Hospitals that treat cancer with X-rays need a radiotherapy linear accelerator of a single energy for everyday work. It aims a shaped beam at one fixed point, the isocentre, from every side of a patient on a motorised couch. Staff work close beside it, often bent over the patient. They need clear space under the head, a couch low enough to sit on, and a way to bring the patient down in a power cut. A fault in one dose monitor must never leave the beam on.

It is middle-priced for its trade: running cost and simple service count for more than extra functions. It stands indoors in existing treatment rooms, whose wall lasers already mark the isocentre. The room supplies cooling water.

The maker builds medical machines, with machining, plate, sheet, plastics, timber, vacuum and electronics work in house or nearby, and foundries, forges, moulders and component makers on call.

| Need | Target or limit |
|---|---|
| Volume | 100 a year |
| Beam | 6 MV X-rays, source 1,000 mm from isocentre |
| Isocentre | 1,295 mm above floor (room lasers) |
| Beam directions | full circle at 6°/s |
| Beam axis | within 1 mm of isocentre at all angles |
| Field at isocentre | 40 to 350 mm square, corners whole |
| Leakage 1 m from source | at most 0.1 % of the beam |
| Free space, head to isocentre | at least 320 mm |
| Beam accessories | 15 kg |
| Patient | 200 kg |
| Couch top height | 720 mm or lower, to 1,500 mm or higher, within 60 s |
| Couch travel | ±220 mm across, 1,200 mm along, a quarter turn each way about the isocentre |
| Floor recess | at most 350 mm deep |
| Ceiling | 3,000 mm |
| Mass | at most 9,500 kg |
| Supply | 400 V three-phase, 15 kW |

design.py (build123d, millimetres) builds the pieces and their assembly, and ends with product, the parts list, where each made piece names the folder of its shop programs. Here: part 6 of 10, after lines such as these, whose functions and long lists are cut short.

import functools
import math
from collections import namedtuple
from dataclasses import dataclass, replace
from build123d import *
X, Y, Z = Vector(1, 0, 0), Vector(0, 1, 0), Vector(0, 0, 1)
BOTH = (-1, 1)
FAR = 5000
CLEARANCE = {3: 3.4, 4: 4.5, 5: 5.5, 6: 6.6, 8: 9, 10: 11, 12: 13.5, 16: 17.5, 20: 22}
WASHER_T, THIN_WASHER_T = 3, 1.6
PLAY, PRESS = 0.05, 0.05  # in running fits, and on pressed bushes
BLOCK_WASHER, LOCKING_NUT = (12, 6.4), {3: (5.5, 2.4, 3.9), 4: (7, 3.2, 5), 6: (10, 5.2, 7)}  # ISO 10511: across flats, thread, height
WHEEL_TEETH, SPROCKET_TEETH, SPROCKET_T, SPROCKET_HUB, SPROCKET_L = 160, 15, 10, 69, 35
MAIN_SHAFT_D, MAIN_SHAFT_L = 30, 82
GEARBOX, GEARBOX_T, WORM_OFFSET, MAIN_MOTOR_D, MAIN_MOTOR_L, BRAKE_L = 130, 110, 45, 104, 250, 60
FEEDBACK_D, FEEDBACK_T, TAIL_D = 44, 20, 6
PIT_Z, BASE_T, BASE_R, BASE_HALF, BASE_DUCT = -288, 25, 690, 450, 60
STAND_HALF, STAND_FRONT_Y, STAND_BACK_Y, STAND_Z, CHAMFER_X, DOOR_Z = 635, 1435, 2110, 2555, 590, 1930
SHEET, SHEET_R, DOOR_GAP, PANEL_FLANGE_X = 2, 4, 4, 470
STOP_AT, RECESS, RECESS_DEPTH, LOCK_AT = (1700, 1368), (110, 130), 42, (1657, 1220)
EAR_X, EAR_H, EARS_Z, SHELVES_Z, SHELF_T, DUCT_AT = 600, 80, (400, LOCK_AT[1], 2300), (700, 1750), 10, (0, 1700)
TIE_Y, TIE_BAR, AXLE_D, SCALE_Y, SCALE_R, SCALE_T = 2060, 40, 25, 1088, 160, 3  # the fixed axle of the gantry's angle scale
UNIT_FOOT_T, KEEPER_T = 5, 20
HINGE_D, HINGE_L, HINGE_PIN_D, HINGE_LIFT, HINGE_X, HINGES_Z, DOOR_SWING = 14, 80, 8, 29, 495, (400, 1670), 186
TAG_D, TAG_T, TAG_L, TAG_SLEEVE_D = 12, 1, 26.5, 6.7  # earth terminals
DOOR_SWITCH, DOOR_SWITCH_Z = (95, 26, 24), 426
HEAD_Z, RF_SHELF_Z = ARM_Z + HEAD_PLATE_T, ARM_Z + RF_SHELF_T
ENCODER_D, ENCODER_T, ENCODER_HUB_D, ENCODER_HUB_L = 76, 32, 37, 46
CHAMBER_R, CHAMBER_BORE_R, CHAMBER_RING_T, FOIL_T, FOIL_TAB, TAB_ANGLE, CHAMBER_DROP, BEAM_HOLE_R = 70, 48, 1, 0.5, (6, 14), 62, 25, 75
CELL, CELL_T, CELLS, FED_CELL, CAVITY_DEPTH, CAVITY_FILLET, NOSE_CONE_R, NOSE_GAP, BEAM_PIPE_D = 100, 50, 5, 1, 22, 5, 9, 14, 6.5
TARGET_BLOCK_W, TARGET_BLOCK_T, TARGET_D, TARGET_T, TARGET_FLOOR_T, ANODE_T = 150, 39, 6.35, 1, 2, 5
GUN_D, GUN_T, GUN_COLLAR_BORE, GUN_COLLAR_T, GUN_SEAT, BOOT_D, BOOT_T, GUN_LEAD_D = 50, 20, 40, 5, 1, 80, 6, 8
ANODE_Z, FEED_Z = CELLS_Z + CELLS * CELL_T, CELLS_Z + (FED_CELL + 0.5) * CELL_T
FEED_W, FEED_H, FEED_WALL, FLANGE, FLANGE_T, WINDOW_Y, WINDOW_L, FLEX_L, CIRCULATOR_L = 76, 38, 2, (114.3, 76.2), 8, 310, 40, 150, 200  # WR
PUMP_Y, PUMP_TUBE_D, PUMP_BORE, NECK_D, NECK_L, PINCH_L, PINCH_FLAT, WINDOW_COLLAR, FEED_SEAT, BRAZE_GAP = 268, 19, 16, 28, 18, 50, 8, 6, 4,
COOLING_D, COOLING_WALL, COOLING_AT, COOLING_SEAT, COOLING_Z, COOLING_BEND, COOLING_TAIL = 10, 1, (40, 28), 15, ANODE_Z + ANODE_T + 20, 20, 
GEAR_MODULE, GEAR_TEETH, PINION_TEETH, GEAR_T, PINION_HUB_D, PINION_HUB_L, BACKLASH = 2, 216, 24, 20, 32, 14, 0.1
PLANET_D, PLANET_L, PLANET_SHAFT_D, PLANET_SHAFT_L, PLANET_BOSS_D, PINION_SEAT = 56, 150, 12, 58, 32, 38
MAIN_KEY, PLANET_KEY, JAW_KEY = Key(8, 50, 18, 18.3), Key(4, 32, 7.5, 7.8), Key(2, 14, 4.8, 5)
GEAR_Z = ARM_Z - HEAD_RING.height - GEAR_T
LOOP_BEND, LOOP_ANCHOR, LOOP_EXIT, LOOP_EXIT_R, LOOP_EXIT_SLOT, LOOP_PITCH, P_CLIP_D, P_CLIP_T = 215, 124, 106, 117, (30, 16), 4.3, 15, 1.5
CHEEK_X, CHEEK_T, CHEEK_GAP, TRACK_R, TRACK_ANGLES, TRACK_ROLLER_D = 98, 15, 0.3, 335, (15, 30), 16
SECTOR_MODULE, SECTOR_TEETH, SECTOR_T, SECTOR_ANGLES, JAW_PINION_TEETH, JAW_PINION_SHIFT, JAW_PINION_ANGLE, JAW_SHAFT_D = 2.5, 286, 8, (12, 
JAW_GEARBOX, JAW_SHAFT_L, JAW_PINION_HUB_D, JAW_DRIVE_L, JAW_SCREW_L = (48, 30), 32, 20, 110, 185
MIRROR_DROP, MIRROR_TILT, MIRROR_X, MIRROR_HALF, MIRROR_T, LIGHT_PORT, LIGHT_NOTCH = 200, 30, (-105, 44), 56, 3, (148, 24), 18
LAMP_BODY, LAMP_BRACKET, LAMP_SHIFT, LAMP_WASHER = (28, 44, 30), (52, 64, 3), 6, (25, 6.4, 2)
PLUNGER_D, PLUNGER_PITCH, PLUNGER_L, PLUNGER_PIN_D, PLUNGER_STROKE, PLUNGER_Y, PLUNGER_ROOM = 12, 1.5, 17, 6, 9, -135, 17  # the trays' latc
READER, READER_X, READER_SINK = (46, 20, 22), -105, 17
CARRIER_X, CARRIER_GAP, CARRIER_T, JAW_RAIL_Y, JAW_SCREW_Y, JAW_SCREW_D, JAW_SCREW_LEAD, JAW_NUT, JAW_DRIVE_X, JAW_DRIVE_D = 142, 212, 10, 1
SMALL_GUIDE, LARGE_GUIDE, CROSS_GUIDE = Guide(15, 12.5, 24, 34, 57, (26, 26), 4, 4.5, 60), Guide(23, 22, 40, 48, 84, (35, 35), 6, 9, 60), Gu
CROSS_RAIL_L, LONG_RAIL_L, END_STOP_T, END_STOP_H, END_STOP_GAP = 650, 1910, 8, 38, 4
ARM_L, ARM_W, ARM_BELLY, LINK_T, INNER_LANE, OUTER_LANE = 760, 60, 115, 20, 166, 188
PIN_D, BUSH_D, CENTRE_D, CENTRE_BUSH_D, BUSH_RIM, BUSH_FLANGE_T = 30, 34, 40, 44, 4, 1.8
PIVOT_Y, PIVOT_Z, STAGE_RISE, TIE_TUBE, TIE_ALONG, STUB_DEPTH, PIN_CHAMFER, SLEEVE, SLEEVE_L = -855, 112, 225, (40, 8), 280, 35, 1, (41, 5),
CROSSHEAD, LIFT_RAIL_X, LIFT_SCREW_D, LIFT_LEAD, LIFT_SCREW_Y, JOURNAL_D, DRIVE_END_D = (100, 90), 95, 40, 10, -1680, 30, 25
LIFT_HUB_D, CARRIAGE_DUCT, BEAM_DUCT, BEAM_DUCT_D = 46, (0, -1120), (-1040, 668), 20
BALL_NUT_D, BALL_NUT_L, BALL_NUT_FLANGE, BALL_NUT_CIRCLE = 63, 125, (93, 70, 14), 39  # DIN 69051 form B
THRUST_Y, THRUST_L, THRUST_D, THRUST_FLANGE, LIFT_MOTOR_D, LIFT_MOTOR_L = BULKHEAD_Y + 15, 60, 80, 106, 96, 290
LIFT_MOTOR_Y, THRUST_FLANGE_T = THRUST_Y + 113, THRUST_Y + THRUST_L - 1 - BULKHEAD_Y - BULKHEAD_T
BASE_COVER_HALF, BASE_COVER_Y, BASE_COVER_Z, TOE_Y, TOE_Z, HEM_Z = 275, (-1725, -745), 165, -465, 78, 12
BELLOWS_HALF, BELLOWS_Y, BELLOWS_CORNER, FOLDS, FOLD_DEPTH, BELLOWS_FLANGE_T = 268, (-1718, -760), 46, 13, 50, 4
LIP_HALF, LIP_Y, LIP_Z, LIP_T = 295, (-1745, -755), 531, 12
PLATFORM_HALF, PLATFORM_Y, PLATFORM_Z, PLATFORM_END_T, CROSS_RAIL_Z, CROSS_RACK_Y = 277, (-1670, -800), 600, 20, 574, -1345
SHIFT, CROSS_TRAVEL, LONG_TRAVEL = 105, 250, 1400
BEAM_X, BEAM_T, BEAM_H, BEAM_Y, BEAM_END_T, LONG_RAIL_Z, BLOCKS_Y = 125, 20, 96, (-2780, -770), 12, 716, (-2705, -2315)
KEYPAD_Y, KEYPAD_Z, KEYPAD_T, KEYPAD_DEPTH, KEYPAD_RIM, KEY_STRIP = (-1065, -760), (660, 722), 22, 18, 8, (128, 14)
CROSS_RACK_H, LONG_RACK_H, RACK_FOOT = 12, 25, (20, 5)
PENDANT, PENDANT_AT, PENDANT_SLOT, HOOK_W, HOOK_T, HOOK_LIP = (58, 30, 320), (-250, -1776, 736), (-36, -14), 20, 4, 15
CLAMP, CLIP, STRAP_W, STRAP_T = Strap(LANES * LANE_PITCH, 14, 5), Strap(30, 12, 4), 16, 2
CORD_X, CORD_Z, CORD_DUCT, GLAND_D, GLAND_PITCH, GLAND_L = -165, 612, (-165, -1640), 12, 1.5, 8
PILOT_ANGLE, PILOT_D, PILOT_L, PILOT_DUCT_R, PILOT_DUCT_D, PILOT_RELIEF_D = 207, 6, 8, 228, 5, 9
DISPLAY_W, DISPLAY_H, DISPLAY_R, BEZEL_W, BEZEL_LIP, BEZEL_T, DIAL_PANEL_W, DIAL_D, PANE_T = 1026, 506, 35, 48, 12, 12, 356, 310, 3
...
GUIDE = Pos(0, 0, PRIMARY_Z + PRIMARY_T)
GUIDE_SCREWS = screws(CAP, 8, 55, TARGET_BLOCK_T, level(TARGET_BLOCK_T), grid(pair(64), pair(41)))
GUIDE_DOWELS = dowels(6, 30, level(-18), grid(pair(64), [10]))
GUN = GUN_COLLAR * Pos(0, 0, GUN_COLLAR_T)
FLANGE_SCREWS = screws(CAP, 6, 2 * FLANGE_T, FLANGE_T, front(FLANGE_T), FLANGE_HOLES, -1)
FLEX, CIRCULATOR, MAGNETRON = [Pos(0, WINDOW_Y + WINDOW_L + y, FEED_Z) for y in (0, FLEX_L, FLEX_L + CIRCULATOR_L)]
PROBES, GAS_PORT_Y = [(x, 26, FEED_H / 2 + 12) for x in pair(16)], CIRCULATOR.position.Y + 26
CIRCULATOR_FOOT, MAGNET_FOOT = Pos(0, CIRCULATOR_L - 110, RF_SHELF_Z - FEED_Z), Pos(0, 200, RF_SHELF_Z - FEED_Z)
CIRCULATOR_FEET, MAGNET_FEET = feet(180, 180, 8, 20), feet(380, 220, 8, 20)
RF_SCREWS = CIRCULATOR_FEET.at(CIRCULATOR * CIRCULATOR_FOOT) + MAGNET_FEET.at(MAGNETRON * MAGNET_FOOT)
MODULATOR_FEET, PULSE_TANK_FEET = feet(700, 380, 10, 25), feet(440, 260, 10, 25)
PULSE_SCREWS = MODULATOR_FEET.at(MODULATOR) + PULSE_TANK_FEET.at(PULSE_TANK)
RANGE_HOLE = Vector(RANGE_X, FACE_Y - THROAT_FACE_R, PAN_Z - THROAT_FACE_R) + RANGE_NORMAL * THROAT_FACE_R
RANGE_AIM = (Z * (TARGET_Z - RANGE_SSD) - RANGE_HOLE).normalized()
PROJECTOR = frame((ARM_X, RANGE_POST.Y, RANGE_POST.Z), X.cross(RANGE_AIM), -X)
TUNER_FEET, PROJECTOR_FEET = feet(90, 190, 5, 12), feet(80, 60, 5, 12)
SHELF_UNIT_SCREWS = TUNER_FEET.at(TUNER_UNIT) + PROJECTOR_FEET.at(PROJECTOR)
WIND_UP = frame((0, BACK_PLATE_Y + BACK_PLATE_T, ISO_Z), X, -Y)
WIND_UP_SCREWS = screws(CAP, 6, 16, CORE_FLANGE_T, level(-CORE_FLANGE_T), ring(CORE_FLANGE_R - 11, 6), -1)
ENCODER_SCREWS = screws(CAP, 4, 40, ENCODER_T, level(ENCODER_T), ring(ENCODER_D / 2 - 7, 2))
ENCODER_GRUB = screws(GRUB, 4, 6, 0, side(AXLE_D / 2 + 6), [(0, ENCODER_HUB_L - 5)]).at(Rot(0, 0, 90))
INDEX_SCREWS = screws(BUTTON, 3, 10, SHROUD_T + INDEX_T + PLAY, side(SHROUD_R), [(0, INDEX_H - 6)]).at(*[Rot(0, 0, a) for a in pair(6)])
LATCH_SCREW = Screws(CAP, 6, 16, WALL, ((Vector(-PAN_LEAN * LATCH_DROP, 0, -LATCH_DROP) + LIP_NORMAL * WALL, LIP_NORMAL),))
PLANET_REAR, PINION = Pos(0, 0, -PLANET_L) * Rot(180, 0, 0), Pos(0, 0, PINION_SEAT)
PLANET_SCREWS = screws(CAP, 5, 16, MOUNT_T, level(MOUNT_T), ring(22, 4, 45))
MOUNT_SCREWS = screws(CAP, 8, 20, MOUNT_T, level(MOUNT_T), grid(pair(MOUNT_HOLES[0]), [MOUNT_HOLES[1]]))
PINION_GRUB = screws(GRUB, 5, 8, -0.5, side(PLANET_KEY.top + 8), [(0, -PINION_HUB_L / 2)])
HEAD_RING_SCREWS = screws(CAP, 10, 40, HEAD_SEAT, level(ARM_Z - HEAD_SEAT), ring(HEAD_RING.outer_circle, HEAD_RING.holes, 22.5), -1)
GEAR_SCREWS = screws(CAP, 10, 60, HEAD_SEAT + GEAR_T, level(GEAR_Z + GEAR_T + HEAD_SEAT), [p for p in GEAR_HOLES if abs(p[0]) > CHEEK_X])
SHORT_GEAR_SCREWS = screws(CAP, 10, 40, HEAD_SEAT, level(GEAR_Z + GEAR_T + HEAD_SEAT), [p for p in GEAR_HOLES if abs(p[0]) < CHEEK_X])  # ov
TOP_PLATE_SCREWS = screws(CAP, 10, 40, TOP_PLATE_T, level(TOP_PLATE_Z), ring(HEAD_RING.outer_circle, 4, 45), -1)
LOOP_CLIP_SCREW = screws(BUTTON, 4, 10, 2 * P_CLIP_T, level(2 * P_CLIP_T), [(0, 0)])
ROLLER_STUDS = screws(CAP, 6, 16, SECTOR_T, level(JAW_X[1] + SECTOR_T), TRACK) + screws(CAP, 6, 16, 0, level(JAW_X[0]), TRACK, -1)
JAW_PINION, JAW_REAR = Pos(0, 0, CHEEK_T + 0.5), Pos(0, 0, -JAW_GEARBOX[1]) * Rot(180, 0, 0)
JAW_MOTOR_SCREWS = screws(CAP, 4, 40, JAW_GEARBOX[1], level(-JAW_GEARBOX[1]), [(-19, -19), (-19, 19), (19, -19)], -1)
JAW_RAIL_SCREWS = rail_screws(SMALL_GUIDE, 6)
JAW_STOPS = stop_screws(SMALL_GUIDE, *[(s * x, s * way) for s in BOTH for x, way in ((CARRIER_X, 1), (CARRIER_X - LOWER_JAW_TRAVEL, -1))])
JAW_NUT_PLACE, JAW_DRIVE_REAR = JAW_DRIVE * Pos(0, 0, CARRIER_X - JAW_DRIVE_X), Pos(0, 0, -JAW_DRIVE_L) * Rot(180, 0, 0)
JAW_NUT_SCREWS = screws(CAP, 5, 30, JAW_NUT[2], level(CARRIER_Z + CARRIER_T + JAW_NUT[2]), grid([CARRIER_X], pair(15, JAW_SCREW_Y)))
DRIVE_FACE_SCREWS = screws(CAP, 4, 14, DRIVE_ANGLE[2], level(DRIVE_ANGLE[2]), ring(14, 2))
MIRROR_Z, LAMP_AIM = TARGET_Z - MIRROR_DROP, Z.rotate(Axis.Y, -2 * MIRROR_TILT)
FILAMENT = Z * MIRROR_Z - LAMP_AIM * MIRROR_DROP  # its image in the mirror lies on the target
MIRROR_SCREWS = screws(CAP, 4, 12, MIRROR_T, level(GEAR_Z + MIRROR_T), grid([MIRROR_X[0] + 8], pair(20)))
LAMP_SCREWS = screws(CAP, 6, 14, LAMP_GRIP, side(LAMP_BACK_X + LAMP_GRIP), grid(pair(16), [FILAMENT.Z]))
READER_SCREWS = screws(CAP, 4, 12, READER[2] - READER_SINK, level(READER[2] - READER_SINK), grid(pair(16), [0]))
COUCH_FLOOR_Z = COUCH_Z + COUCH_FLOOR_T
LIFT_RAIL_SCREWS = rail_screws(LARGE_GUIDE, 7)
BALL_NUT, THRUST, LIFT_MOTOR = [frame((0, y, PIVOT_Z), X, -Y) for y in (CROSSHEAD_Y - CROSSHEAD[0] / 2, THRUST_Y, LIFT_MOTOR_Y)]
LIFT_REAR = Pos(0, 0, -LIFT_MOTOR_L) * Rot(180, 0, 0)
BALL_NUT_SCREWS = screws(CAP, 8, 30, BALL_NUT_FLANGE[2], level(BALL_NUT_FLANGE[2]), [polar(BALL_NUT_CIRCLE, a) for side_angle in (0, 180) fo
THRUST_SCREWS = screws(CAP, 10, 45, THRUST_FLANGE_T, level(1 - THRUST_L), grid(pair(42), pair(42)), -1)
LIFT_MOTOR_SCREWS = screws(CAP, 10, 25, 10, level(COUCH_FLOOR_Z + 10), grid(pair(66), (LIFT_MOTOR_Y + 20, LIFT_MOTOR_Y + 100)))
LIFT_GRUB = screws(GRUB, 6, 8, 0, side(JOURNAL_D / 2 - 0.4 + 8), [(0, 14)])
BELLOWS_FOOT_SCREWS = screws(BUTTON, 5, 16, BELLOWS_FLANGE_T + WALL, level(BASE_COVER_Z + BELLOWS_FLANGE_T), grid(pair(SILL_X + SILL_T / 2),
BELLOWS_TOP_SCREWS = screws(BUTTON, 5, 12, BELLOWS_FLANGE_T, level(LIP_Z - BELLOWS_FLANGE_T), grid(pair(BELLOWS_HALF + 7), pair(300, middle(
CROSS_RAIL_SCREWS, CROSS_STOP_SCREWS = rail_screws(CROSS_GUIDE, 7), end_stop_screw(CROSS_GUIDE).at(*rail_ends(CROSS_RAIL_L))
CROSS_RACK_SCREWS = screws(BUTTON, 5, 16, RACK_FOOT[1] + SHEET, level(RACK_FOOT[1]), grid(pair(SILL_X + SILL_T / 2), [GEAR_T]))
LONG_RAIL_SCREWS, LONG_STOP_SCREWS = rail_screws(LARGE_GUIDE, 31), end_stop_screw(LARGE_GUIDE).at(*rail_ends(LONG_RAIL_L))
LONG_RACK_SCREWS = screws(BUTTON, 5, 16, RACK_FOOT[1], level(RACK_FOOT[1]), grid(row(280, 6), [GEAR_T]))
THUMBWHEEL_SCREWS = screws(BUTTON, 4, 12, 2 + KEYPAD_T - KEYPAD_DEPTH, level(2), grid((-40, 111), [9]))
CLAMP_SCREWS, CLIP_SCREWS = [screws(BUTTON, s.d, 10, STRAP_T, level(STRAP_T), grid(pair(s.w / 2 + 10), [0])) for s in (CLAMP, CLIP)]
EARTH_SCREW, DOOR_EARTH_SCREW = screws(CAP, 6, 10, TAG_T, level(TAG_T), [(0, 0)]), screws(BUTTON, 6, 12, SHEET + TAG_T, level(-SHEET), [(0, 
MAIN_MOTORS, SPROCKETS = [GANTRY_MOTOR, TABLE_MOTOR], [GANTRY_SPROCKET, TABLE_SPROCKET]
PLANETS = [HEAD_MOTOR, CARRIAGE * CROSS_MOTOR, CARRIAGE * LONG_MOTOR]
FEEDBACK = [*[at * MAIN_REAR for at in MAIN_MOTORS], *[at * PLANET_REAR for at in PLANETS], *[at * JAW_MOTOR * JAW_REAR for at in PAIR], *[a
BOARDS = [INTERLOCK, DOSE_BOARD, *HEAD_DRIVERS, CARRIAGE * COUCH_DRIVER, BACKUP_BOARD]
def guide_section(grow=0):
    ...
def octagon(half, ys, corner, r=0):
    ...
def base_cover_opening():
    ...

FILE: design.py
def make_sprocket():
    with BuildPart() as sprocket:
        with BuildSketch():
            Circle(SPROCKET_R + 4)
            add(roller_gaps(SPROCKET_TEETH), mode=Mode.SUBTRACT)
        extrude(amount=SPROCKET_T / 2, both=True)
        add(rod((0, 0, 0), Z, SPROCKET_HUB, SPROCKET_L - SPROCKET_T / 2))
        add([through(disc(MAIN_SHAFT_D / 2)), keyway(MAIN_KEY)], mode=Mode.SUBTRACT)
        tap_to_shaft(SPROCKET_GRUB)
    return sprocket.part


def output_shaft(d, length, depth, play=0):
    """A gearmotor's output, with its wheel inside the case and a tail for the feedback box; with play, its room in the case."""
    r, wheel, tail = (d - 0.02) / 2 + play, d * 0.9 + play, TAIL_D / 2 + play
    return turned([(0, length), (r - 0.5, length), (r, length - 0.5), (r, play - 6), (wheel, play - 6), (wheel, -18 - play), (tail, -18 - play), (tail, -depth - FEEDBACK_T / 2), (0, -depth - FEEDBACK_T / 2)])


def make_main_gearmotor():
    """Worm gearbox, DC motor with its terminal box, and spring brake."""
    start = Vector(WORM_OFFSET, -GEARBOX / 2, -GEARBOX_T / 2)
    with BuildPart() as case:
        with BuildSketch():
            RectangleRounded(GEARBOX, GEARBOX, 14)
        extrude(amount=-GEARBOX_T)
        add(rod(start, Y, 70, GEARBOX + 20))
        add([rod(start + Y * (GEARBOX + 10), Y, MAIN_MOTOR_D, MAIN_MOTOR_L), rod(start + Y * (GEARBOX + MAIN_MOTOR_L), Y, MAIN_MOTOR_D - 14, BRAKE_L)])
        add(span(x=(WORM_OFFSET - 72, WORM_OFFSET), y=pair(35, 250), z=pair(30, start.Z)))
        add(output_shaft(MAIN_SHAFT_D, MAIN_SHAFT_L, GEARBOX_T, PLAY), mode=Mode.SUBTRACT)
        tap(GEARBOX_SCREWS, FEEDBACK_SCREWS.at(MAIN_REAR))
    return case.part


def make_main_output():
    with BuildPart() as shaft:
        add([output_shaft(MAIN_SHAFT_D, MAIN_SHAFT_L, GEARBOX_T), fitted_key(MAIN_KEY, MAIN_SHAFT_L)])
    return shaft.part


def make_planetary_gearmotor():
    with BuildPart() as case:
        add(turned([(0, 4), (PLANET_BOSS_D / 2, 4), (PLANET_BOSS_D / 2, 0), (PLANET_D / 2, 0), (PLANET_D / 2, -55), (PLANET_D / 2 - 2, -55), (PLANET_D / 2 - 2, 28 - PLANET_L), (PLANET_D / 2, 28 - PLANET_L), (PLANET_D / 2, -PLANET_L), (0, -PLANET_L)]))
        add(output_shaft(PLANET_SHAFT_D, PLANET_SHAFT_L, PLANET_L, PLAY), mode=Mode.SUBTRACT)
        tap(PLANET_SCREWS, FEEDBACK_SCREWS.at(PLANET_REAR))
    return case.part


def make_planetary_output():
    with BuildPart() as shaft:
        add([output_shaft(PLANET_SHAFT_D, PLANET_SHAFT_L, PLANET_L), fitted_key(PLANET_KEY, PLANET_SHAFT_L)])
    return shaft.part


def make_jaw_gearmotor():
    across, depth = JAW_GEARBOX
    with BuildPart() as case:
        with BuildSketch():
            RectangleRounded(across, across, 5)
        extrude(amount=-depth)
        add(rod((9, 0, -depth / 2), Y, depth - 2, 105))
        add(output_shaft(JAW_SHAFT_D, JAW_SHAFT_L, depth, PLAY), mode=Mode.SUBTRACT)
        clear(JAW_MOTOR_SCREWS)
        tap(FEEDBACK_SCREWS.at(JAW_REAR))
    return case.part


def make_jaw_output():
    with BuildPart() as shaft:
        add([output_shaft(JAW_SHAFT_D, JAW_SHAFT_L, JAW_GEARBOX[1]), fitted_key(JAW_KEY, JAW_SHAFT_L)])
    return shaft.part


def make_jaw_screw_gearmotor():
    with BuildPart() as case:
        add(turned([(0, 0), (JAW_DRIVE_D / 2, 0), (JAW_DRIVE_D / 2, -40), (JAW_DRIVE_D / 2 - 1, -40), (JAW_DRIVE_D / 2 - 1, 12 - JAW_DRIVE_L), (FEEDBACK_D / 2, 12 - JAW_DRIVE_L), (FEEDBACK_D / 2, -JAW_DRIVE_L), (0, -JAW_DRIVE_L)]))
        add(output_shaft(JAW_SCREW_D, 10, JAW_DRIVE_L, PLAY), mode=Mode.SUBTRACT)
        tap(DRIVE_FACE_SCREWS, FEEDBACK_SCREWS.at(JAW_DRIVE_REAR))
    return case.part


def make_jaw_screw():
    with BuildPart() as spindle:
        add(output_shaft(JAW_SCREW_D, JAW_SCREW_L, JAW_DRIVE_L))
    return spindle.part


def make_jaw_nut():
    length, width, height = JAW_NUT
    with BuildPart() as nut:
        Box(width, height, length)
        Hole(JAW_SCREW_D / 2)
        clear(JAW_NUT_SCREWS.within(JAW_NUT_PLACE))
    return nut.part


def make_feedback_box():
    with BuildPart() as box:
        Cylinder(FEEDBACK_D / 2, FEEDBACK_T, align=(Align.CENTER, Align.CENTER, Align.MIN))
        chamfer(box.edges().sort_by(Axis.Z)[-1], 1)
        add(rod((0, 0, 0), Z, TAIL_D + 2 * PLAY, FEEDBACK_T / 2 + 1), mode=Mode.SUBTRACT)
        clear(FEEDBACK_SCREWS)
    return box.part


def make_track_roller():
    """A cam follower on an M6 stud; it stands on z = 0."""
    with BuildPart() as roller:
        add([rod((0, 0, 0), Z, TRACK_ROLLER_D - 4, 1), rod((0, 0, 1), Z, TRACK_ROLLER_D, 11), rod((0, 0, 0), -Z, ROLLER_STUDS.d, ROLLER_STUDS.length)])
        with BuildSketch(level(12)):
            RegularPolygon(1.5, 6, major_radius=False)
        extrude(amount=-3, mode=Mode.SUBTRACT)
    return roller.part


def rail_section(guide, play=0):
    w, waist, h = guide.w / 2 + play, 0.36 * guide.w + play, guide.h
    return outline(mirrored([(w, -play), (w, 0.45 * h + play), (waist, 0.58 * h + play), (waist, 0.68 * h - play), (w, 0.8 * h - play), (w, h + play)]))


def profile_rail(guide, length, fixing, *stops):
    with BuildPart() as rail:
        extrude(side(0) * rail_section(guide), length / 2, both=True)
        clear(fixing, sunk=guide.sink)
        tap(*stops)
    return rail.part


def guide_block(guide):
    with BuildPart() as block:
        add(span(pair(guide.block_l / 2 - 8), pair(guide.block_w / 2), (guide.h / 4 + 1, guide.height)))
        add(span(pair(guide.block_l / 2), pair(guide.block_w / 2 - 1), (guide.h / 4 + 1, guide.height - 1)))
        add(through(side(0) * rail_section(guide, PLAY)), mode=Mode.SUBTRACT)
        tap(block_screws(guide, 10))
    return block.part


def make_jaw_rail():
    return profile_rail(SMALL_GUIDE, 390, JAW_RAIL_SCREWS, JAW_STOPS)


def make_lift_rail():
    return profile_rail(LARGE_GUIDE, 436, LIFT_RAIL_SCREWS)


def make_cross_rail():
    return profile_rail(CROSS_GUIDE, CROSS_RAIL_L, CROSS_RAIL_SCREWS, CROSS_STOP_SCREWS)


def make_long_rail():
    return profile_rail(LARGE_GUIDE, LONG_RAIL_L, LONG_RAIL_SCREWS, LONG_STOP_SCREWS)


def end_stop(guide, length, sweep):
    """A steel plate on a rail's end face. Its bonded buffer lies over the rail and takes the block's blow when the couch floats"""
    with BuildPart() as stop:
        add(span((0, END_STOP_T), pair(guide.w / 2), (END_STOP_GAP, END_STOP_H)))
        add(span(((sweep + guide.block_l - length) / 2, 0), pair(guide.w / 2), (guide.h + 1, END_STOP_H)))
        clear(end_stop_screw(guide))
    return stop.part


def make_cross_stop():
    return end_stop(CROSS_GUIDE, CROSS_RAIL_L, 2 * CROSS_TRAVEL)


def make_long_stop():
    return end_stop(LARGE_GUIDE, LONG_RAIL_L, LONG_TRAVEL + extent(BLOCKS_Y))


def make_small_block():
    return guide_block(SMALL_GUIDE)


def make_large_block():
    return guide_block(LARGE_GUIDE)


def make_cross_block():
    return guide_block(CROSS_GUIDE)


def rack(length, height, tooth_at, fixing):
    """Module 2, on a foot; a tooth stands at that x."""
    step, slope = math.pi * GEAR_MODULE, math.tan(math.radians(20))
    pitch, half = height - GEAR_MODULE, step / 4 + BACKLASH / 2
    gap = outline(mirrored([(half - 1.25 * GEAR_MODULE * slope, pitch - 1.25 * GEAR_MODULE), (half + 1.1 * GEAR_MODULE * slope, pitch + 1.1 * GEAR_MODULE)]))
    first = (tooth_at + length / 2 + step / 2) % step - length / 2
    with BuildPart() as bar:
        with BuildSketch(front(GEAR_T / 2)):
            add(rect(pair(length / 2), (0, height)))
            add([gap.translate((first + k * step, 0, 0)) for k in range(int(length / step))], mode=Mode.SUBTRACT)
        extrude(amount=GEAR_T)
        add(span(pair(length / 2), (0, GEAR_T / 2 + RACK_FOOT[0]), (0, RACK_FOOT[1])))
        clear(fixing)
    return bar.part


def make_cross_rack():
    return rack(2 * PLATFORM_HALF, CROSS_RACK_H, SHIFT, CROSS_RACK_SCREWS)


def make_long_rack():
    return rack(LONG_TRAVEL + 60, LONG_RACK_H, -LONG_TRAVEL / 2, LONG_RACK_SCREWS)


def make_block_washer():
    return washer(*BLOCK_WASHER)


def flanged_bush(shaft, seat):
    """The flange stands on z = 0. The bore is over size by what pressing closes it."""
    r, rim, bore = (seat + PRESS) / 2, seat / 2 + BUSH_RIM, shaft + PRESS
    with BuildPart() as bush:
        add(turned([(bore / 2, BUSH_FLANGE_T), (rim, BUSH_FLANGE_T), (rim, 0), (r, 0), (r, 0.5 - LINK_T), (r - 0.5, -LINK_T), (bore / 2, -LINK_T)]))
    return bush.part


def make_flanged_bush():
    return flanged_bush(PIN_D, BUSH_D)


def make_centre_bush():
    return flanged_bush(CENTRE_D, CENTRE_BUSH_D)


LIFT_SCREW_L, LOCK_NUT_T = THRUST_Y - LIFT_SCREW_Y, 20
DRIVE_END_Z = (-THRUST_L - LOCK_NUT_T - 2, THRUST_Y - LIFT_MOTOR_Y - 4)


def make_lift_screw():
    """Its shoulder stands on z = 0; journal and keyed drive end lie below."""
    step, end = DRIVE_END_Z
    with BuildPart() as spindle:
        add([rod((0, 0, 0), Z, LIFT_SCREW_D, LIFT_SCREW_L), rod((0, 0, 0), -Z, JOURNAL_D, -step), rod((0, 0, 0), -Z, DRIVE_END_D - 0.02, -end)])
        add(span((0, DRIVE_END_D / 2 + 2.5), pair(3.99), (end + 1, step - 4)) & through(disc(JOURNAL_D / 2 + 0.4)) & span(x=(0, JOURNAL_D / 2 - 0.4)))
    return spindle.part


def make_ball_nut():
    flange, flats, t = BALL_NUT_FLANGE
    with BuildPart() as nut:
        with BuildSketch():
            add(disc(flange / 2) & strip(*pair(flats / 2)))
        extrude(amount=t)
        add(rod((0, 0, 0), -Z, BALL_NUT_D - PLAY, BALL_NUT_L - t))
        Hole(LIFT_SCREW_D / 2)
        clear(BALL_NUT_SCREWS)
    return nut.part


def thrust_race(play=0):
    bore, hub, rim = JOURNAL_D / 2 - play, 22 + play, 34 + play
    return turned([(bore, 0), (hub, 0), (hub, play - 15), (rim, play - 15), (rim, 15 - THRUST_L - play), (hub, 15 - THRUST_L - play), (hub, -THRUST_L), (bore, -THRUST_L)])


def make_thrust_block():
    """A flanged cartridge; the screw's pull presses it against the bulkhead."""
    with BuildPart() as block:
        with BuildSketch(level(1 - THRUST_L)):
            RectangleRounded(THRUST_FLANGE, THRUST_FLANGE, 11)
        extrude(amount=THRUST_FLANGE_T)
        add(rod((0, 0, -1), -Z, THRUST_D, THRUST_L - 2))
        add([thrust_race(PLAY), through(disc(JOURNAL_D / 2 + 1))], mode=Mode.SUBTRACT)
        clear(THRUST_SCREWS)
    return block.part


def make_thrust_race():
    with BuildPart() as race:
        add(thrust_race())
    return race.part


def make_lock_nut():
    with BuildPart() as nut:
        Cylinder(25, LOCK_NUT_T, align=(Align.CENTER, Align.CENTER, Align.MAX))
        Hole(JOURNAL_D / 2)
        with PolarLocations(25, 4):
            Box(4, 5, 2 * LOCK_NUT_T, mode=Mode.SUBTRACT)
    return nut.part

def make_lift_gearmotor():
    """Planetary gearbox on feet, DC motor and brake in line."""
    drop, r = COUCH_FLOOR_Z - PIVOT_Z, LIFT_MOTOR_D / 2
    with BuildPart() as case:
        with BuildSketch():
            add(outline(mirrored([(80, drop), (80, drop + 10), (r, drop + 10), (r, r, 14)])))
        extrude(amount=-120)
        add([rod((0, 0, 0), -Z, 2 * r - 2, LIFT_MOTOR_L - 45), rod((0, 0, 0), -Z, 2 * r - 12, LIFT_MOTOR_L)])
        add(output_shaft(LIFT_HUB_D, 10, LIFT_MOTOR_L, PLAY), mode=Mode.SUBTRACT)
        clear(LIFT_MOTOR_SCREWS.within(LIFT_MOTOR))
        tap(FEEDBACK_SCREWS.at(LIFT_REAR))
    return case.part


def make_lift_output():
    """A hollow, keyed hub."""
    with BuildPart() as hub:
        add(output_shaft(LIFT_HUB_D, 28, LIFT_MOTOR_L))
        add([rod((0, 0, -5), Z, DRIVE_END_D, 40), span((0, JOURNAL_D / 2), pair(4), (-5, 40))], mode=Mode.SUBTRACT)
        tap_to_shaft(LIFT_GRUB)
    return hub.part


def make_bellows():
    low, high = BASE_COVER_Z + BELLOWS_FLANGE_T, LIP_Z - BELLOWS_FLANGE_T

    def plan(inset):
        return octagon(BELLOWS_HALF - inset, shrunk(BELLOWS_Y, inset), BELLOWS_CORNER - 0.58 * inset)

    def pleats(wall):
        return Solid.make_loft([(level(low + (high - low) * k / (2 * FOLDS)) * plan(wall + FOLD_DEPTH * (k % 2))).outer_wire() for k in range(2 * FOLDS + 1)], ruled=True)

    with BuildPart() as bellows:
        add(pleats(0) - pleats(4))
        extrude(level(BASE_COVER_Z) * (plan(0) - base_cover_opening()), BELLOWS_FLANGE_T)
        extrude(level(high) * (octagon(BELLOWS_HALF + 14, BELLOWS_Y, BELLOWS_CORNER) - plan(FOLD_DEPTH)), BELLOWS_FLANGE_T)
        clear(BELLOWS_FOOT_SCREWS, BELLOWS_TOP_SCREWS)
    return bellows.part


# ---------------------------------------------------------------- bought power, cooling and microwave units


def foot(fixing):
    """The plate that a unit stands on, with its four holes."""
    corner, r = fixing.seats[-1][0], CLEARANCE[fixing.d] / 2
    face = rect(pair(corner.X + 2 * fixing.d), pair(corner.Y + 2 * fixing.d), fixing.d) - [disc(r, p.X, p.Y) for p, _ in fixing.seats]
    return Solid.extrude(face.faces()[0], Z * UNIT_FOOT_T)


def cabinet(width, depth, height, r=4):
    return Solid.extrude(rect(pair(width / 2), pair(depth / 2), r), Z * height)


def make_transformer():
    with BuildPart() as unit:
        add([foot(TRANSFORMER_FEET), cabinet(330, 90, 380), span(pair(165), pair(70), (330, 370))])
        add([Pos(x, 0, 70) * cabinet(104, 190, 240, 35) for x in row(112, 3)])
    return unit.part


def make_mains_box():
    with BuildPart() as unit:
        add([foot(MAINS_FEET), cabinet(180, 120, 220, 8), rod((-40, 0, 220), Z, 70, 30), rod((50, 0, 220), Z, 36, 22)])
    return unit.part


def make_water_tank():
    with BuildPart() as unit:
        add([foot(TANK_FEET), rod((0, 0, 0), Z, 280, 400)])
        fillet(unit.edges().sort_by(Axis.Z)[-1], 30)
        add(rod((0, 0, 400), Z, 70, 25))
    return unit.part


def make_water_pump():
    with BuildPart() as unit:
        add([foot(PUMP_FEET), cabinet(120, 70, 40), rod((-50, 0, 85), X, 110, 150), rod((-95, 0, 85), X, 130, 45), rod((-72, 0, 85), Z, 28, 95), rod((-120, 0, 85), X, 28, 30)])
    return unit.part


def make_heat_exchanger():
    """The thermostatic valve stands on its top, in the building's water."""
    with BuildPart() as unit:
        add([foot(COOLER_FEET), cabinet(90, 110, 300, 12), rod((22, 25, 300), Z, 36, 70), *[rod((x, 0, z), -Y, 22, 80) for x, z in grid(pair(22), (40, 265))]])
    return unit.part


def make_gas_bottle():
    with BuildPart() as unit:
        add([foot(BOTTLE_FEET), turned([(0, 0), (68, 0), (68, 60), (65, 60), (65, 420, 45), (14, 420), (14, 480), (0, 480)]), rod((0, -50, 460), Y, 44, 50)])
    return unit.part


def make_charging_supply():
    with BuildPart() as unit:
        add([foot(CHARGER_FEET), cabinet(380, 320, 260), rod((120, -100, 260), Z, 36, 40)])
        add([span(pair(150), (-161, -157), pair(4, z)) for z in row(20, 8, 130)], mode=Mode.SUBTRACT)
    return unit.part


def make_servo_amplifier():
    with BuildPart() as unit:
        add([foot(AMPLIFIER_FEET), span((-40, 10), pair(90), (0, 200)), *[span((10, 40), pair(1.5, y), (0, 200)) for y in row(16, 12)]])
    return unit.part


def make_power_supply():
    with BuildPart() as unit:
        add([foot(SUPPLY_FEET), cabinet(115, 215, 60, 2), span(pair(45), (-100, -85), (60, 74))])
    return unit.part


def make_contactor():
    with BuildPart() as unit:
        add([foot(CONTACTOR_FEET), cabinet(75, 90, 80), cabinet(75, 50, 115)])
    return unit.part


def make_lowering_unit():
    """Its button faces the left door."""
    with BuildPart() as unit:
        add([foot(BATTERY_FEET), cabinet(220, 130, 190, 6), rod((-110, 20, 150), -X, 28, 14)])
    return unit.part


def make_door_switch():
    """The shut door or the hood holds its plunger in, at x = 0."""
    length, width, height = DOOR_SWITCH
    with BuildPart() as switch:
        add([span((-length - 18, -18), pair(width / 2), (0, height)), rod((0, 0, height / 2), -X, 10, 20)])
        clear(DOOR_SWITCH_SCREWS)
    return switch.part


def encoder_hub(play=0):
    r = ENCODER_HUB_D / 2 + play
    return turned([(0, 2 - play), (r + 5, 2 - play), (r + 5, 20 + play), (r, 20 + play), (r, ENCODER_HUB_L), (0, ENCODER_HUB_L)])


def make_encoder_case():
    with BuildPart() as case:
        add(rod((0, 0, 0), Z, ENCODER_D, ENCODER_T))
        add([encoder_hub(PLAY), through(disc(AXLE_D / 2 + 1))], mode=Mode.SUBTRACT)
        clear(ENCODER_SCREWS)
    return case.part


def make_encoder_hub():
    with BuildPart() as hub:
        add(encoder_hub())
        Hole((AXLE_D + PLAY) / 2)
        tap_to_shaft(ENCODER_GRUB)
    return hub.part


def make_frequency_control():
    with BuildPart() as unit:
        add([foot(TUNER_FEET), cabinet(86, 140, 60)])
    return unit.part


def make_modulator():
    """Pulse-forming network in its case, with the thyratron lying on it."""
    with BuildPart() as unit:
        add([foot(MODULATOR_FEET), cabinet(620, 360, 130, 8), rod((-110, 90, 150), X, 76, 220)])
    return unit.part


def make_pulse_transformer():
    with BuildPart() as unit:
        add([foot(PULSE_TANK_FEET), cabinet(360, 250, 170, 20), *[rod((x, 70, 170), Z, 40, 35) for x in pair(80)]])
    return unit.part


def guide_flange(y):
    return Solid.extrude(front(y) * rect(pair(FLANGE[0] / 2), pair(FLANGE[1] / 2), 9), Y * FLANGE_T)


def guide_run(start, end, grow=0):
    return Solid.extrude(front(start) * guide_section(grow), Y * (end - start))


def make_microwave_window():
    """It is welded to the feed guide's collar; only the gas side has a screwed flange."""
    with BuildPart() as unit:
        add([guide_run(0, 3, WINDOW_COLLAR), guide_flange(WINDOW_L - FLANGE_T), rod((0, 10, 0), Y, 90, 16), guide_run(0, WINDOW_L)])
        add([guide_run(0, 16, -FEED_WALL), guide_run(20, WINDOW_L, -FEED_WALL)], mode=Mode.SUBTRACT)
        tap(FLANGE_SCREWS.at(Pos(0, WINDOW_L, 0)), through=FLANGE_T)
    return unit.part


def make_flexible_guide():
    """Its corrugations take up what the accelerator's stack and the shelf differ by, so that the vacuum guide carries no strain."""
    with BuildPart() as unit:
        add([guide_flange(0), guide_flange(FLEX_L - FLANGE_T), guide_run(0, FLEX_L, -1.5), *[guide_run(y - 1.5, y + 1.5, 2) for y in row(6, 19, FLEX_L / 2)]])
        add(guide_run(0, FLEX_L, -FEED_WALL), mode=Mode.SUBTRACT)
        clear(FLANGE_SCREWS.at(HOME, Pos(0, FLEX_L, 0) * HALF_TURN))
    return unit.part


def make_circulator():
    """Guide between two magnets; the water load is the leg that it stands on. Two probes sample the forward and the reflected wave."""
    y = CIRCULATOR_FOOT.position.Y
    with BuildPart() as unit:
        add([guide_flange(0), guide_flange(CIRCULATOR_L - FLANGE_T), guide_run(0, CIRCULATOR_L), rod((0, y, -60), Z, 92, 120), *[rod(at, -Z, 10, 13) for at in PROBES]])
        add([CIRCULATOR_FOOT * foot(CIRCULATOR_FEET), CIRCULATOR_FOOT * cabinet(FEED_W, FEED_H, FEED_Z - RF_SHELF_Z - 50), CIRCULATOR_FOOT * rod((0, 0, 0), Z, 100, 110)])
        add(guide_run(0, CIRCULATOR_L, -FEED_WALL), mode=Mode.SUBTRACT)
        tap(FLANGE_SCREWS.at(HALF_TURN, Pos(0, CIRCULATOR_L, 0)), through=FLANGE_T)
    return unit.part


def make_magnetron():
    """Output flange, anode block, tuner with its motor, and cathode arm."""
    y = MAGNET_FOOT.position.Y
    with BuildPart() as tube:
        add([guide_flange(0), guide_run(0, y), rod((-40, y, 0), X, 130, 80), rod((0, y, 0), Z, 44, 115), rod((0, y, 92), -Y, 36, 90), rod((0, y, 0), Y, 50, 165)])
        add(guide_run(0, y - 70, -FEED_WALL), mode=Mode.SUBTRACT)
        clear(FLANGE_SCREWS)
    return tube.part


def make_magnetron_magnet():
    y, low = MAGNET_FOOT.position.Y, MAGNET_FOOT.position.Z
    with BuildPart() as magnet:
        with BuildSketch(front(y + 70)):
            add(rect(pair(150), (low, 80), 2))
            add([rect(pair(120), (-130, FAR), 10), rect(pair(120), (low + 20, -160), 10)], mode=Mode.SUBTRACT)
        extrude(amount=140)
        add([MAGNET_FOOT * foot(MAGNET_FEET), *[rod((s * 40, y, 0), X * s, 110, 90) for s in BOTH], *[rod((s * 50, y, 0), X * s, 200, 65) for s in BOTH]])
    return magnet.part


def gun_insulator():
    return [rod((0, 0, 0), Z, GUN_D, GUN_T), *[rod((0, 0, z), Z, GUN_D + 8, 2) for z in pair(2, 8)]]


def make_electron_gun():
    """Its ribbed insulator stands on z = 0, with a spigot below."""
    with BuildPart() as gun:
        add([*gun_insulator(), rod((0, 0, 0), -Z, GUN_COLLAR_BORE - PLAY, 2)])
        add(rod((0, 0, -2), Z, GUN_COLLAR_BORE - 4, GUN_T - 4), mode=Mode.SUBTRACT)
        add(rod((0, 0, 0), Z, 14, GUN_T))
    return gun.part


def make_gun_boot():
    """Bonded over the gun and its lead's end with no air between. Its conducting skin lies on the anode and on the lead's screen, so all the field stays in the silicone: 4.2 kV/mm, where it bears 20."""
    lead = Z * (COOLING_Z - GUN.position.Z)
    with BuildPart() as boot:
        add([turned([(0, -GUN_COLLAR_T + GUN_SEAT), (BOOT_D / 2, -GUN_COLLAR_T + GUN_SEAT), (BOOT_D / 2, GUN_T + BOOT_T, 1), (0, GUN_T + BOOT_T)]), rod(lead, Y, 2 * GUN_LEAD_D, CELL / 2)])
        add([*gun_insulator(), rod((0, 0, 0), -Z, GUN_D, GUN_COLLAR_T), rod(lead + Y * (GUN_D / 2 - 2), Y, GUN_LEAD_D + 2 * PLAY, CELL)], mode=Mode.SUBTRACT)
    return boot.part


def make_target():
    with BuildPart() as target:
        Cylinder(TARGET_D / 2, TARGET_T, align=(Align.CENTER, Align.CENTER, Align.MAX))
    return target.part


PUMP_SOCKET = (0, 50, 42)


def make_ion_pump():
    """Its weld flange stands on z = 0."""
    with BuildPart() as pump:
        add([rod((0, 0, 0), Z, NECK_D, 2), rod((0, 0, 0), Z, PUMP_TUBE_D, 20), Pos(0, 0, 12) * cabinet(70, 60, 60, 6), rod(PUMP_SOCKET, -Y, 18, 30)])
        add(rod((0, 0, 0), Z, PUMP_BORE, 54), mode=Mode.SUBTRACT)
    return pump.part


# ---------------------------------------------------------------- bought optics, buttons and fittings


def make_field_mirror():
    """A sloping frame with the film on its underside; the beam passes through it."""
    (heel, tip), slope = MIRROR_X, math.tan(math.radians(MIRROR_TILT))
    film = Plane((0, 0, MIRROR_Z), x_dir=X.rotate(Axis.Y, -MIRROR_TILT), z_dir=Z.rotate(Axis.Y, -MIRROR_TILT))
    with BuildPart() as mirror_unit:
        with BuildSketch(front(0)):
            add(folded([(heel, GEAR_Z), ((GEAR_Z - MIRROR_Z) / slope, GEAR_Z, 2 * MIRROR_T), (tip, MIRROR_Z + tip * slope)], MIRROR_T))
        extrude(amount=MIRROR_HALF, both=True)
        extrude(film.offset(FOIL_T) * rect((-58, 45), pair(MIRROR_HALF - 7), 4), MIRROR_T, mode=Mode.SUBTRACT)
        clear(MIRROR_SCREWS)
    return mirror_unit.part


def make_field_lamp():
    """Its prefocused bulb is changed from below with the drum off; the housing stays as it was set."""
    with BuildPart() as lamp:
        with Locations(FILAMENT):
            Box(*LAMP_BODY)
        add(rod(FILAMENT, LAMP_AIM, 20, 24))
        add(rod(FILAMENT, LAMP_AIM, 16, 24), mode=Mode.SUBTRACT)
        tap(LAMP_SCREWS)
    return lamp.part


def make_lamp_washer():
    return washer(*LAMP_WASHER)


def make_range_projector():
    """It throws a scale on the beam's axis, from under the accessory frame; the crosshair reads the distance from source to skin on it, from 720 up."""
    with BuildPart() as unit:
        add([foot(PROJECTOR_FEET), cabinet(24, 30, 36), PROJECTOR.inverse() * rod(RANGE_HOLE - RANGE_AIM * RANGE_BARREL[0], -RANGE_AIM, 30, extent(RANGE_BARREL))])
    return unit.part


def stop_button(d, rise):
    """Mushroom, collar and threaded barrel, on the panel's face at z = 0."""
    r = d / 2
    return turned([(0, -12), (r, -12), (r, 0), (r + 3.5, 0), (r + 3.5, rise * 0.28), (r - 2, rise * 0.28), (r - 2, rise * 0.5), (r + 4, rise * 0.5), (r + 4, rise, rise * 0.25), (0, rise)])


def stop_contacts(d, panel, depth):
    with BuildPart() as block:
        add([rod((0, 0, -panel), -Z, d + 7, 14), span(pair(d / 2), pair(d / 2 + 3), (-depth, -panel - 12))])
        add(rod((0, 0, 0), -Z, d, 13), mode=Mode.SUBTRACT)
    return block.part


def make_stand_stop_button():
    with BuildPart() as button:
        add(stop_button(22, 39))
    return button.part


def make_stand_stop_contacts():
    return stop_contacts(22, SHEET, 47)


def make_couch_stop_button():
    with BuildPart() as button:
        add(stop_button(16, 22))
    return button.part


def make_couch_stop_contacts():
    return stop_contacts(16, KEYPAD_T - KEYPAD_DEPTH, 30)


def make_recess_dish():
    w, h = RECESS
    with BuildPart() as dish:
        add([cabinet(w, h, SHEET, 6), Pos(0, 0, -RECESS_DEPTH) * cabinet(w - 30, h - 30, RECESS_DEPTH, 8)])
        add([Pos(0, 0, SHEET - RECESS_DEPTH) * cabinet(w - 34, h - 34, 2 * RECESS_DEPTH, 6), through(disc(11.15))], mode=Mode.SUBTRACT)
        clear(RECESS_SCREWS)
    return dish.part


LOCK_D, LOCK_L, LOCK_SPINDLE_D, LOCK_RIM_T, TONGUE_T = 19, 25, 8, 6, 4
TONGUE_Z = EAR_X - STAND_HALF - TONGUE_T


def make_lock_housing():
    with BuildPart() as housing:
        add([rod((0, 0, 0), -Z, LOCK_D, LOCK_L), rod((0, 0, 0), Z, 30, LOCK_RIM_T)])
        Hole(LOCK_SPINDLE_D / 2 + PLAY)
    return housing.part


def make_lock_ring():
    return hexagon(22, LOCK_D, 3)


def make_lock_knob():
    with BuildPart() as knob:
        add(span(pair(4), pair(22), (LOCK_RIM_T + 2, LOCK_RIM_T + 20)))
        fillet(knob.edges().filter_by(Axis.X).group_by(Axis.Z)[-1], 8)
        add([rod((0, 0, LOCK_RIM_T + PLAY), Z, 26, 2), rod((0, 0, TONGUE_Z), Z, LOCK_SPINDLE_D, LOCK_RIM_T + 1 - TONGUE_Z)])
    return knob.part


def make_lock_tongue():
    with BuildPart() as tongue:
        with BuildSketch(level(TONGUE_Z)), Locations((20, 0)):
            SlotCenterToCenter(40, 26)
        extrude(amount=TONGUE_T)
        add(rod((0, 0, TONGUE_Z), Z, 16, -TONGUE_Z - LOCK_L - PLAY))
        Hole(LOCK_SPINDLE_D / 2)
    return tongue.part


def hinge_barrel(start, end):
    return turned([(0, start), (HINGE_D / 2, start), (HINGE_D / 2, end, 5), (0, end)])


def make_hinge_pin():
    """The fixed half; the door's half stands on it at z = 0."""
    with BuildPart() as half:
        add([hinge_barrel(0, -HINGE_L / 2), rod((0, 0, 0), Z, HINGE_PIN_D, HINGE_LIFT)])
        chamfer(half.edges().sort_by(Axis.Z)[-1], 1)
    return half.part


def make_hinge_socket():
    with BuildPart() as half:
        add(hinge_barrel(0, HINGE_L / 2))
        add(rod((0, 0, 0), Z, HINGE_PIN_D + 0.2, HINGE_LIFT + 1), mode=Mode.SUBTRACT)
    return half.part


def make_plunger_body():
    """Its hexagon stands on z = 0."""
    with BuildPart() as body:
        add([hexagon(14, PLUNGER_PIN_D, 6), rod((0, 0, 0), -Z, PLUNGER_D, PLUNGER_L)])
        Hole(PLUNGER_PIN_D / 2 + PLAY)
    return body.part


def make_plunger_pin():
    r, tip = PLUNGER_PIN_D / 2, -PLUNGER_L - PLUNGER_STROKE
    with BuildPart() as plunger:
        add(turned([(0, tip), (r - 0.4, tip), (r, tip + 0.4), (r, 6), (6.5, 6), (6.5, 14, 4), (10.5, 18, 2), (10.5, 26, 5), (0, 26)]))
    return plunger.part


def make_tray_reader():
    """A tray that is home stands against its face, where four eyes read the code on the tray's edge. It lies off centre, so a reversed tray gives none."""
    with BuildPart() as reader:
        Box(*READER, align=(Align.CENTER, Align.CENTER, Align.MIN))
        with Locations((0, 0, READER[2])), GridLocations(5, 0, 4, 1):
            Hole(1.5, 1)
        clear(READER_SCREWS, sunk=READER_SINK)
    return reader.part


def make_latch_knob():
    with BuildPart() as knob:
        add([rod((0, 0, 0), Z, 22, 12), rod((0, 0, 0), -Z, LATCH_SCREW.d, LATCH_SCREW.length)])
        chamfer(knob.edges().sort_by(Axis.Z)[-1], 1.5)
    return knob.part


def make_readout():
    """Its face fills a window of the dial, at z = 0 to 3."""
    with BuildPart() as module:
        add([span(pair(READOUT[0] / 2), pair(READOUT[1] / 2), (0, PANE_T)), span(pair(READOUT[0] / 2 + 6), pair(READOUT[1] / 2 + 5), (-10, 0))])
    return module.part


def make_key_strip():
    length, width = KEY_STRIP
    with BuildPart() as keys:
        add([cabinet(length, width, 2, 2), *[Pos(x, 0, 0) * cabinet(12, width - 4, 9, 2) for x in row(length / 7, 7)]])
    return keys.part


def make_thumbwheels():
    with BuildPart() as wheels:
        add([cabinet(236, 30, 2, 2), *[rod((x, -3, 0), Z, 16, 9) for x in row(54, 4)]])
        clear(THUMBWHEEL_SCREWS)
    return wheels.part


def make_pendant():
    """Key field above, grip below; it hangs by the slot in its head, at the top on z = 0."""
    width, thickness, length = PENDANT
    with BuildPart() as pendant:
        with BuildSketch(front(thickness / 2)):
            add(outline(mirrored([(width / 2 - 11, -length, 10), (width / 2 - 11, -length * 0.56, 40), (width / 2, -length * 0.44, 40), (width / 2, 0, 10)])))
        extrude(amount=thickness)
        fillet(pendant.edges().filter_by(Axis.Y, reverse=True), 5)
        add(through(front(0) * rect(pair(HOOK_W / 2 + 1), PENDANT_SLOT)), mode=Mode.SUBTRACT)
        add([span(pair(5, x), (-thickness / 2 - 1.5, 0), pair(3, z)) for x, z in grid(row(15, 3), row(13, 7, -80))])
    return pendant.part


def strap(size, fixing):
    half, reach = size.w / 2, size.w / 2 + 17
    with BuildPart() as band:
        with BuildSketch(front(STRAP_W / 2)):
            add(folded(mirrored([(-reach, 0), (-half, 0, 2 * STRAP_T), (-half, size.h, STRAP_T)]), STRAP_T))
        extrude(amount=STRAP_W)
        clear(fixing)
    return band.part


def make_cable_clamp():
    return strap(CLAMP, CLAMP_SCREWS)


def make_cable_clip():
    return strap(CLIP, CLIP_SCREWS)


def make_loop_clip():
    """Its screw stands on the origin; the cables run along y."""
    r = P_CLIP_D / 2 + P_CLIP_T
    with BuildPart() as clip:
        with BuildSketch(front(6)):
            add([rect((-5, P_CLIP_D), (0, 2 * P_CLIP_T)), disc(r, P_CLIP_D, r)])
            add(disc(P_CLIP_D / 2, P_CLIP_D, r), mode=Mode.SUBTRACT)
        extrude(amount=12)
        clear(LOOP_CLIP_SCREW)
    return clip.part


def make_cord_gland():
    with BuildPart() as gland:
        with BuildSketch():
            RegularPolygon(7.5, 6, major_radius=False)
        extrude(amount=5)
        add(turned([(0, -GLAND_L), (GLAND_D / 2, -GLAND_L), (GLAND_D / 2, 0), (7, 0), (7, 20, 4), (0, 20)]))
        Hole(2.5)
    return gland.part


def make_pilot_lamp():
    with BuildPart() as lamp:
        add(turned([(0, -PILOT_L), (PILOT_D / 2, -PILOT_L), (PILOT_D / 2, 0), (4, 0), (4, 1), (2.5, 1), (2.5, 4, 2), (0, 4)]))
    return lamp.part


def make_earth_tag():
    """The lead leaves along x."""
    with BuildPart() as tag:
        add([rod((0, 0, 0), Z, TAG_D, TAG_T), span((0, TAG_L / 2 + 2), pair(2.4), (0, TAG_T)), rod((TAG_L / 2, 0, TAG_SLEEVE_D / 2 + 0.1), X, TAG_SLEEVE_D, TAG_L / 2)])
        Hole(3.2)
    return tag.part


def hexagon(flats, bore, height):
    with BuildPart() as nut:
        with BuildSketch():
            RegularPolygon(flats / 2, 6, major_radius=False)
            Circle(bore / 2, mode=Mode.SUBTRACT)
        extrude(amount=height)
    return nut.part


def locking_nut(d):
    flats, body, height = LOCKING_NUT[d]
    with BuildPart() as nut:
        add([hexagon(flats, d, body), rod((0, 0, 0), Z, 0.94 * flats, height)])
        Hole(d / 2)
    return nut.part


def make_recess_nut():
    return locking_nut(RECESS_SCREWS.d)


def make_index_nut():
    return locking_nut(INDEX_SCREWS.d)


def make_keypad_nut():
    return locking_nut(THUMBWHEEL_SCREWS.d)


def make_earth_nut():
    return locking_nut(DOOR_EARTH_SCREW.d)


def make_large_nut():
    return hexagon(30, 20, 18)


def washer(outside, bore, t=WASHER_T):
    with BuildPart() as annulus:
        with BuildSketch():
            Circle(outside / 2)
            Circle(bore / 2, mode=Mode.SUBTRACT)
        extrude(amount=t)
    return annulus.part


def make_large_washer():
    return washer(37, 21)


def make_cross_washer():
    return washer(16, 8.4, THIN_WASHER_T)


def make_cover_washer():
    return washer(12, 6.4, THIN_WASHER_T)


# ---------------------------------------------------------------- the product

DATUM = Pos(0, 0, BASE_T - PIT_Z)  # the machine stands on the concrete of its pit, so far under the finished floor

SCREWS = {  # those in drives and on the gantry, collimator and couch are set with threadlocker
    "Levelling screw": LEVELLING_SCREWS,
    "Foot screw": FOOT_SCREWS,
    "Jack screw": JACK_SCREWS,
    "Door switch screw": DOOR_SWITCH_SCREWS.at(*DOOR_SWITCHES),
    "Axle screw": AXLE_SCREW,
    "Scale screw": SCALE_SCREW,
    "Plinth screw": PLINTH_SCREWS,

    "Front cover screw": FRONT_COVER_SCREWS,
    "Side panel screw": SIDE_PANEL_SCREWS,
    "Rear panel screw": REAR_PANEL_SCREWS,
    "Lid screw": LID_SCREWS,
    "Recess screw": RECESS_SCREWS.at(*RECESSES),
    "Transformer screw": TRANSFORMER_FEET.at(TRANSFORMER),
    "Floor unit screw": FLOOR_UNIT_SCREWS,
    "Lower unit screw": LOWER_UNIT_SCREWS,
    "Upper unit screw": UPPER_UNIT_SCREWS,
    "Board standoff": BOARD_STANDOFFS.at(*BOARDS),
    "Board screw": BOARD_SCREWS.at(*BOARDS),
    "Gantry ring screw": GANTRY_RING_SCREWS,
    "Turntable ring screw": TABLE_RING_SCREWS,
    "Gantry hub screw": GANTRY_HUB_SCREWS,
    "Deck screw": DECK_SCREWS,
    "Hub dowel": HUB_DOWELS.at(GANTRY_DRIVE, TABLE_DRIVE),
    "Wind-up screw": WIND_UP_SCREWS.at(WIND_UP),
    "Encoder screw": ENCODER_SCREWS.at(WIND_UP),
    "Encoder set screw": ENCODER_GRUB.at(WIND_UP),
    "Sprocket set screw": SPROCKET_GRUB.at(*SPROCKETS),
    "Gearbox screw": GEARBOX_SCREWS.at(*MAIN_MOTORS),
    "Gantry motor screw": GANTRY_MOTOR_SCREWS,
    "Turntable motor screw": TABLE_MOTOR_SCREWS,
    "Feedback screw": FEEDBACK_SCREWS.at(*FEEDBACK),
    "Weight stud": WEIGHT_STUDS,
    "Shield stud": SHIELD_STUDS,
    "Shield lid screw": SHIELD_LID_SCREWS,
    "Hood switch screw": DOOR_SWITCH_SCREWS.at(HOOD_SWITCH),
    "Trim weight screw": TRIM_WEIGHT_SCREWS,
    "Head dowel": HEAD_DOWELS,
    "Primary dowel": PRIMARY_DOWELS.at(PRIMARY),
    "Guide dowel": GUIDE_DOWELS.at(GUIDE),
    "Chamber standoff": CHAMBER_STANDOFFS,
    "Chamber screw": CHAMBER_SCREWS,
    "Filter screw": FILTER_SCREWS.at(FILTER),
    "Primary screw": PRIMARY_SCREWS.at(PRIMARY),
    "Guide screw": GUIDE_SCREWS.at(GUIDE),
    "Window screw": FLANGE_SCREWS.at(FLEX),
    "Circulator screw": FLANGE_SCREWS.at(CIRCULATOR * HALF_TURN),
    "Magnetron screw": FLANGE_SCREWS.at(MAGNETRON),
    "Microwave screw": RF_SCREWS,
    "Shelf unit screw": SHELF_UNIT_SCREWS,
    "Pulse unit screw": PULSE_SCREWS,
    "Pinion set screw": PINION_GRUB.at(*[at * PINION for at in PLANETS]),
    "Planetary screw": PLANET_SCREWS.at(*PLANETS[:2]),
    "Mount screw": MOUNT_SCREWS.at(*PLANETS[:2]),
    "Head ring screw": HEAD_RING_SCREWS,
    "Gear screw": GEAR_SCREWS,
    "Short gear screw": SHORT_GEAR_SCREWS,
    "Top plate screw": TOP_PLATE_SCREWS,
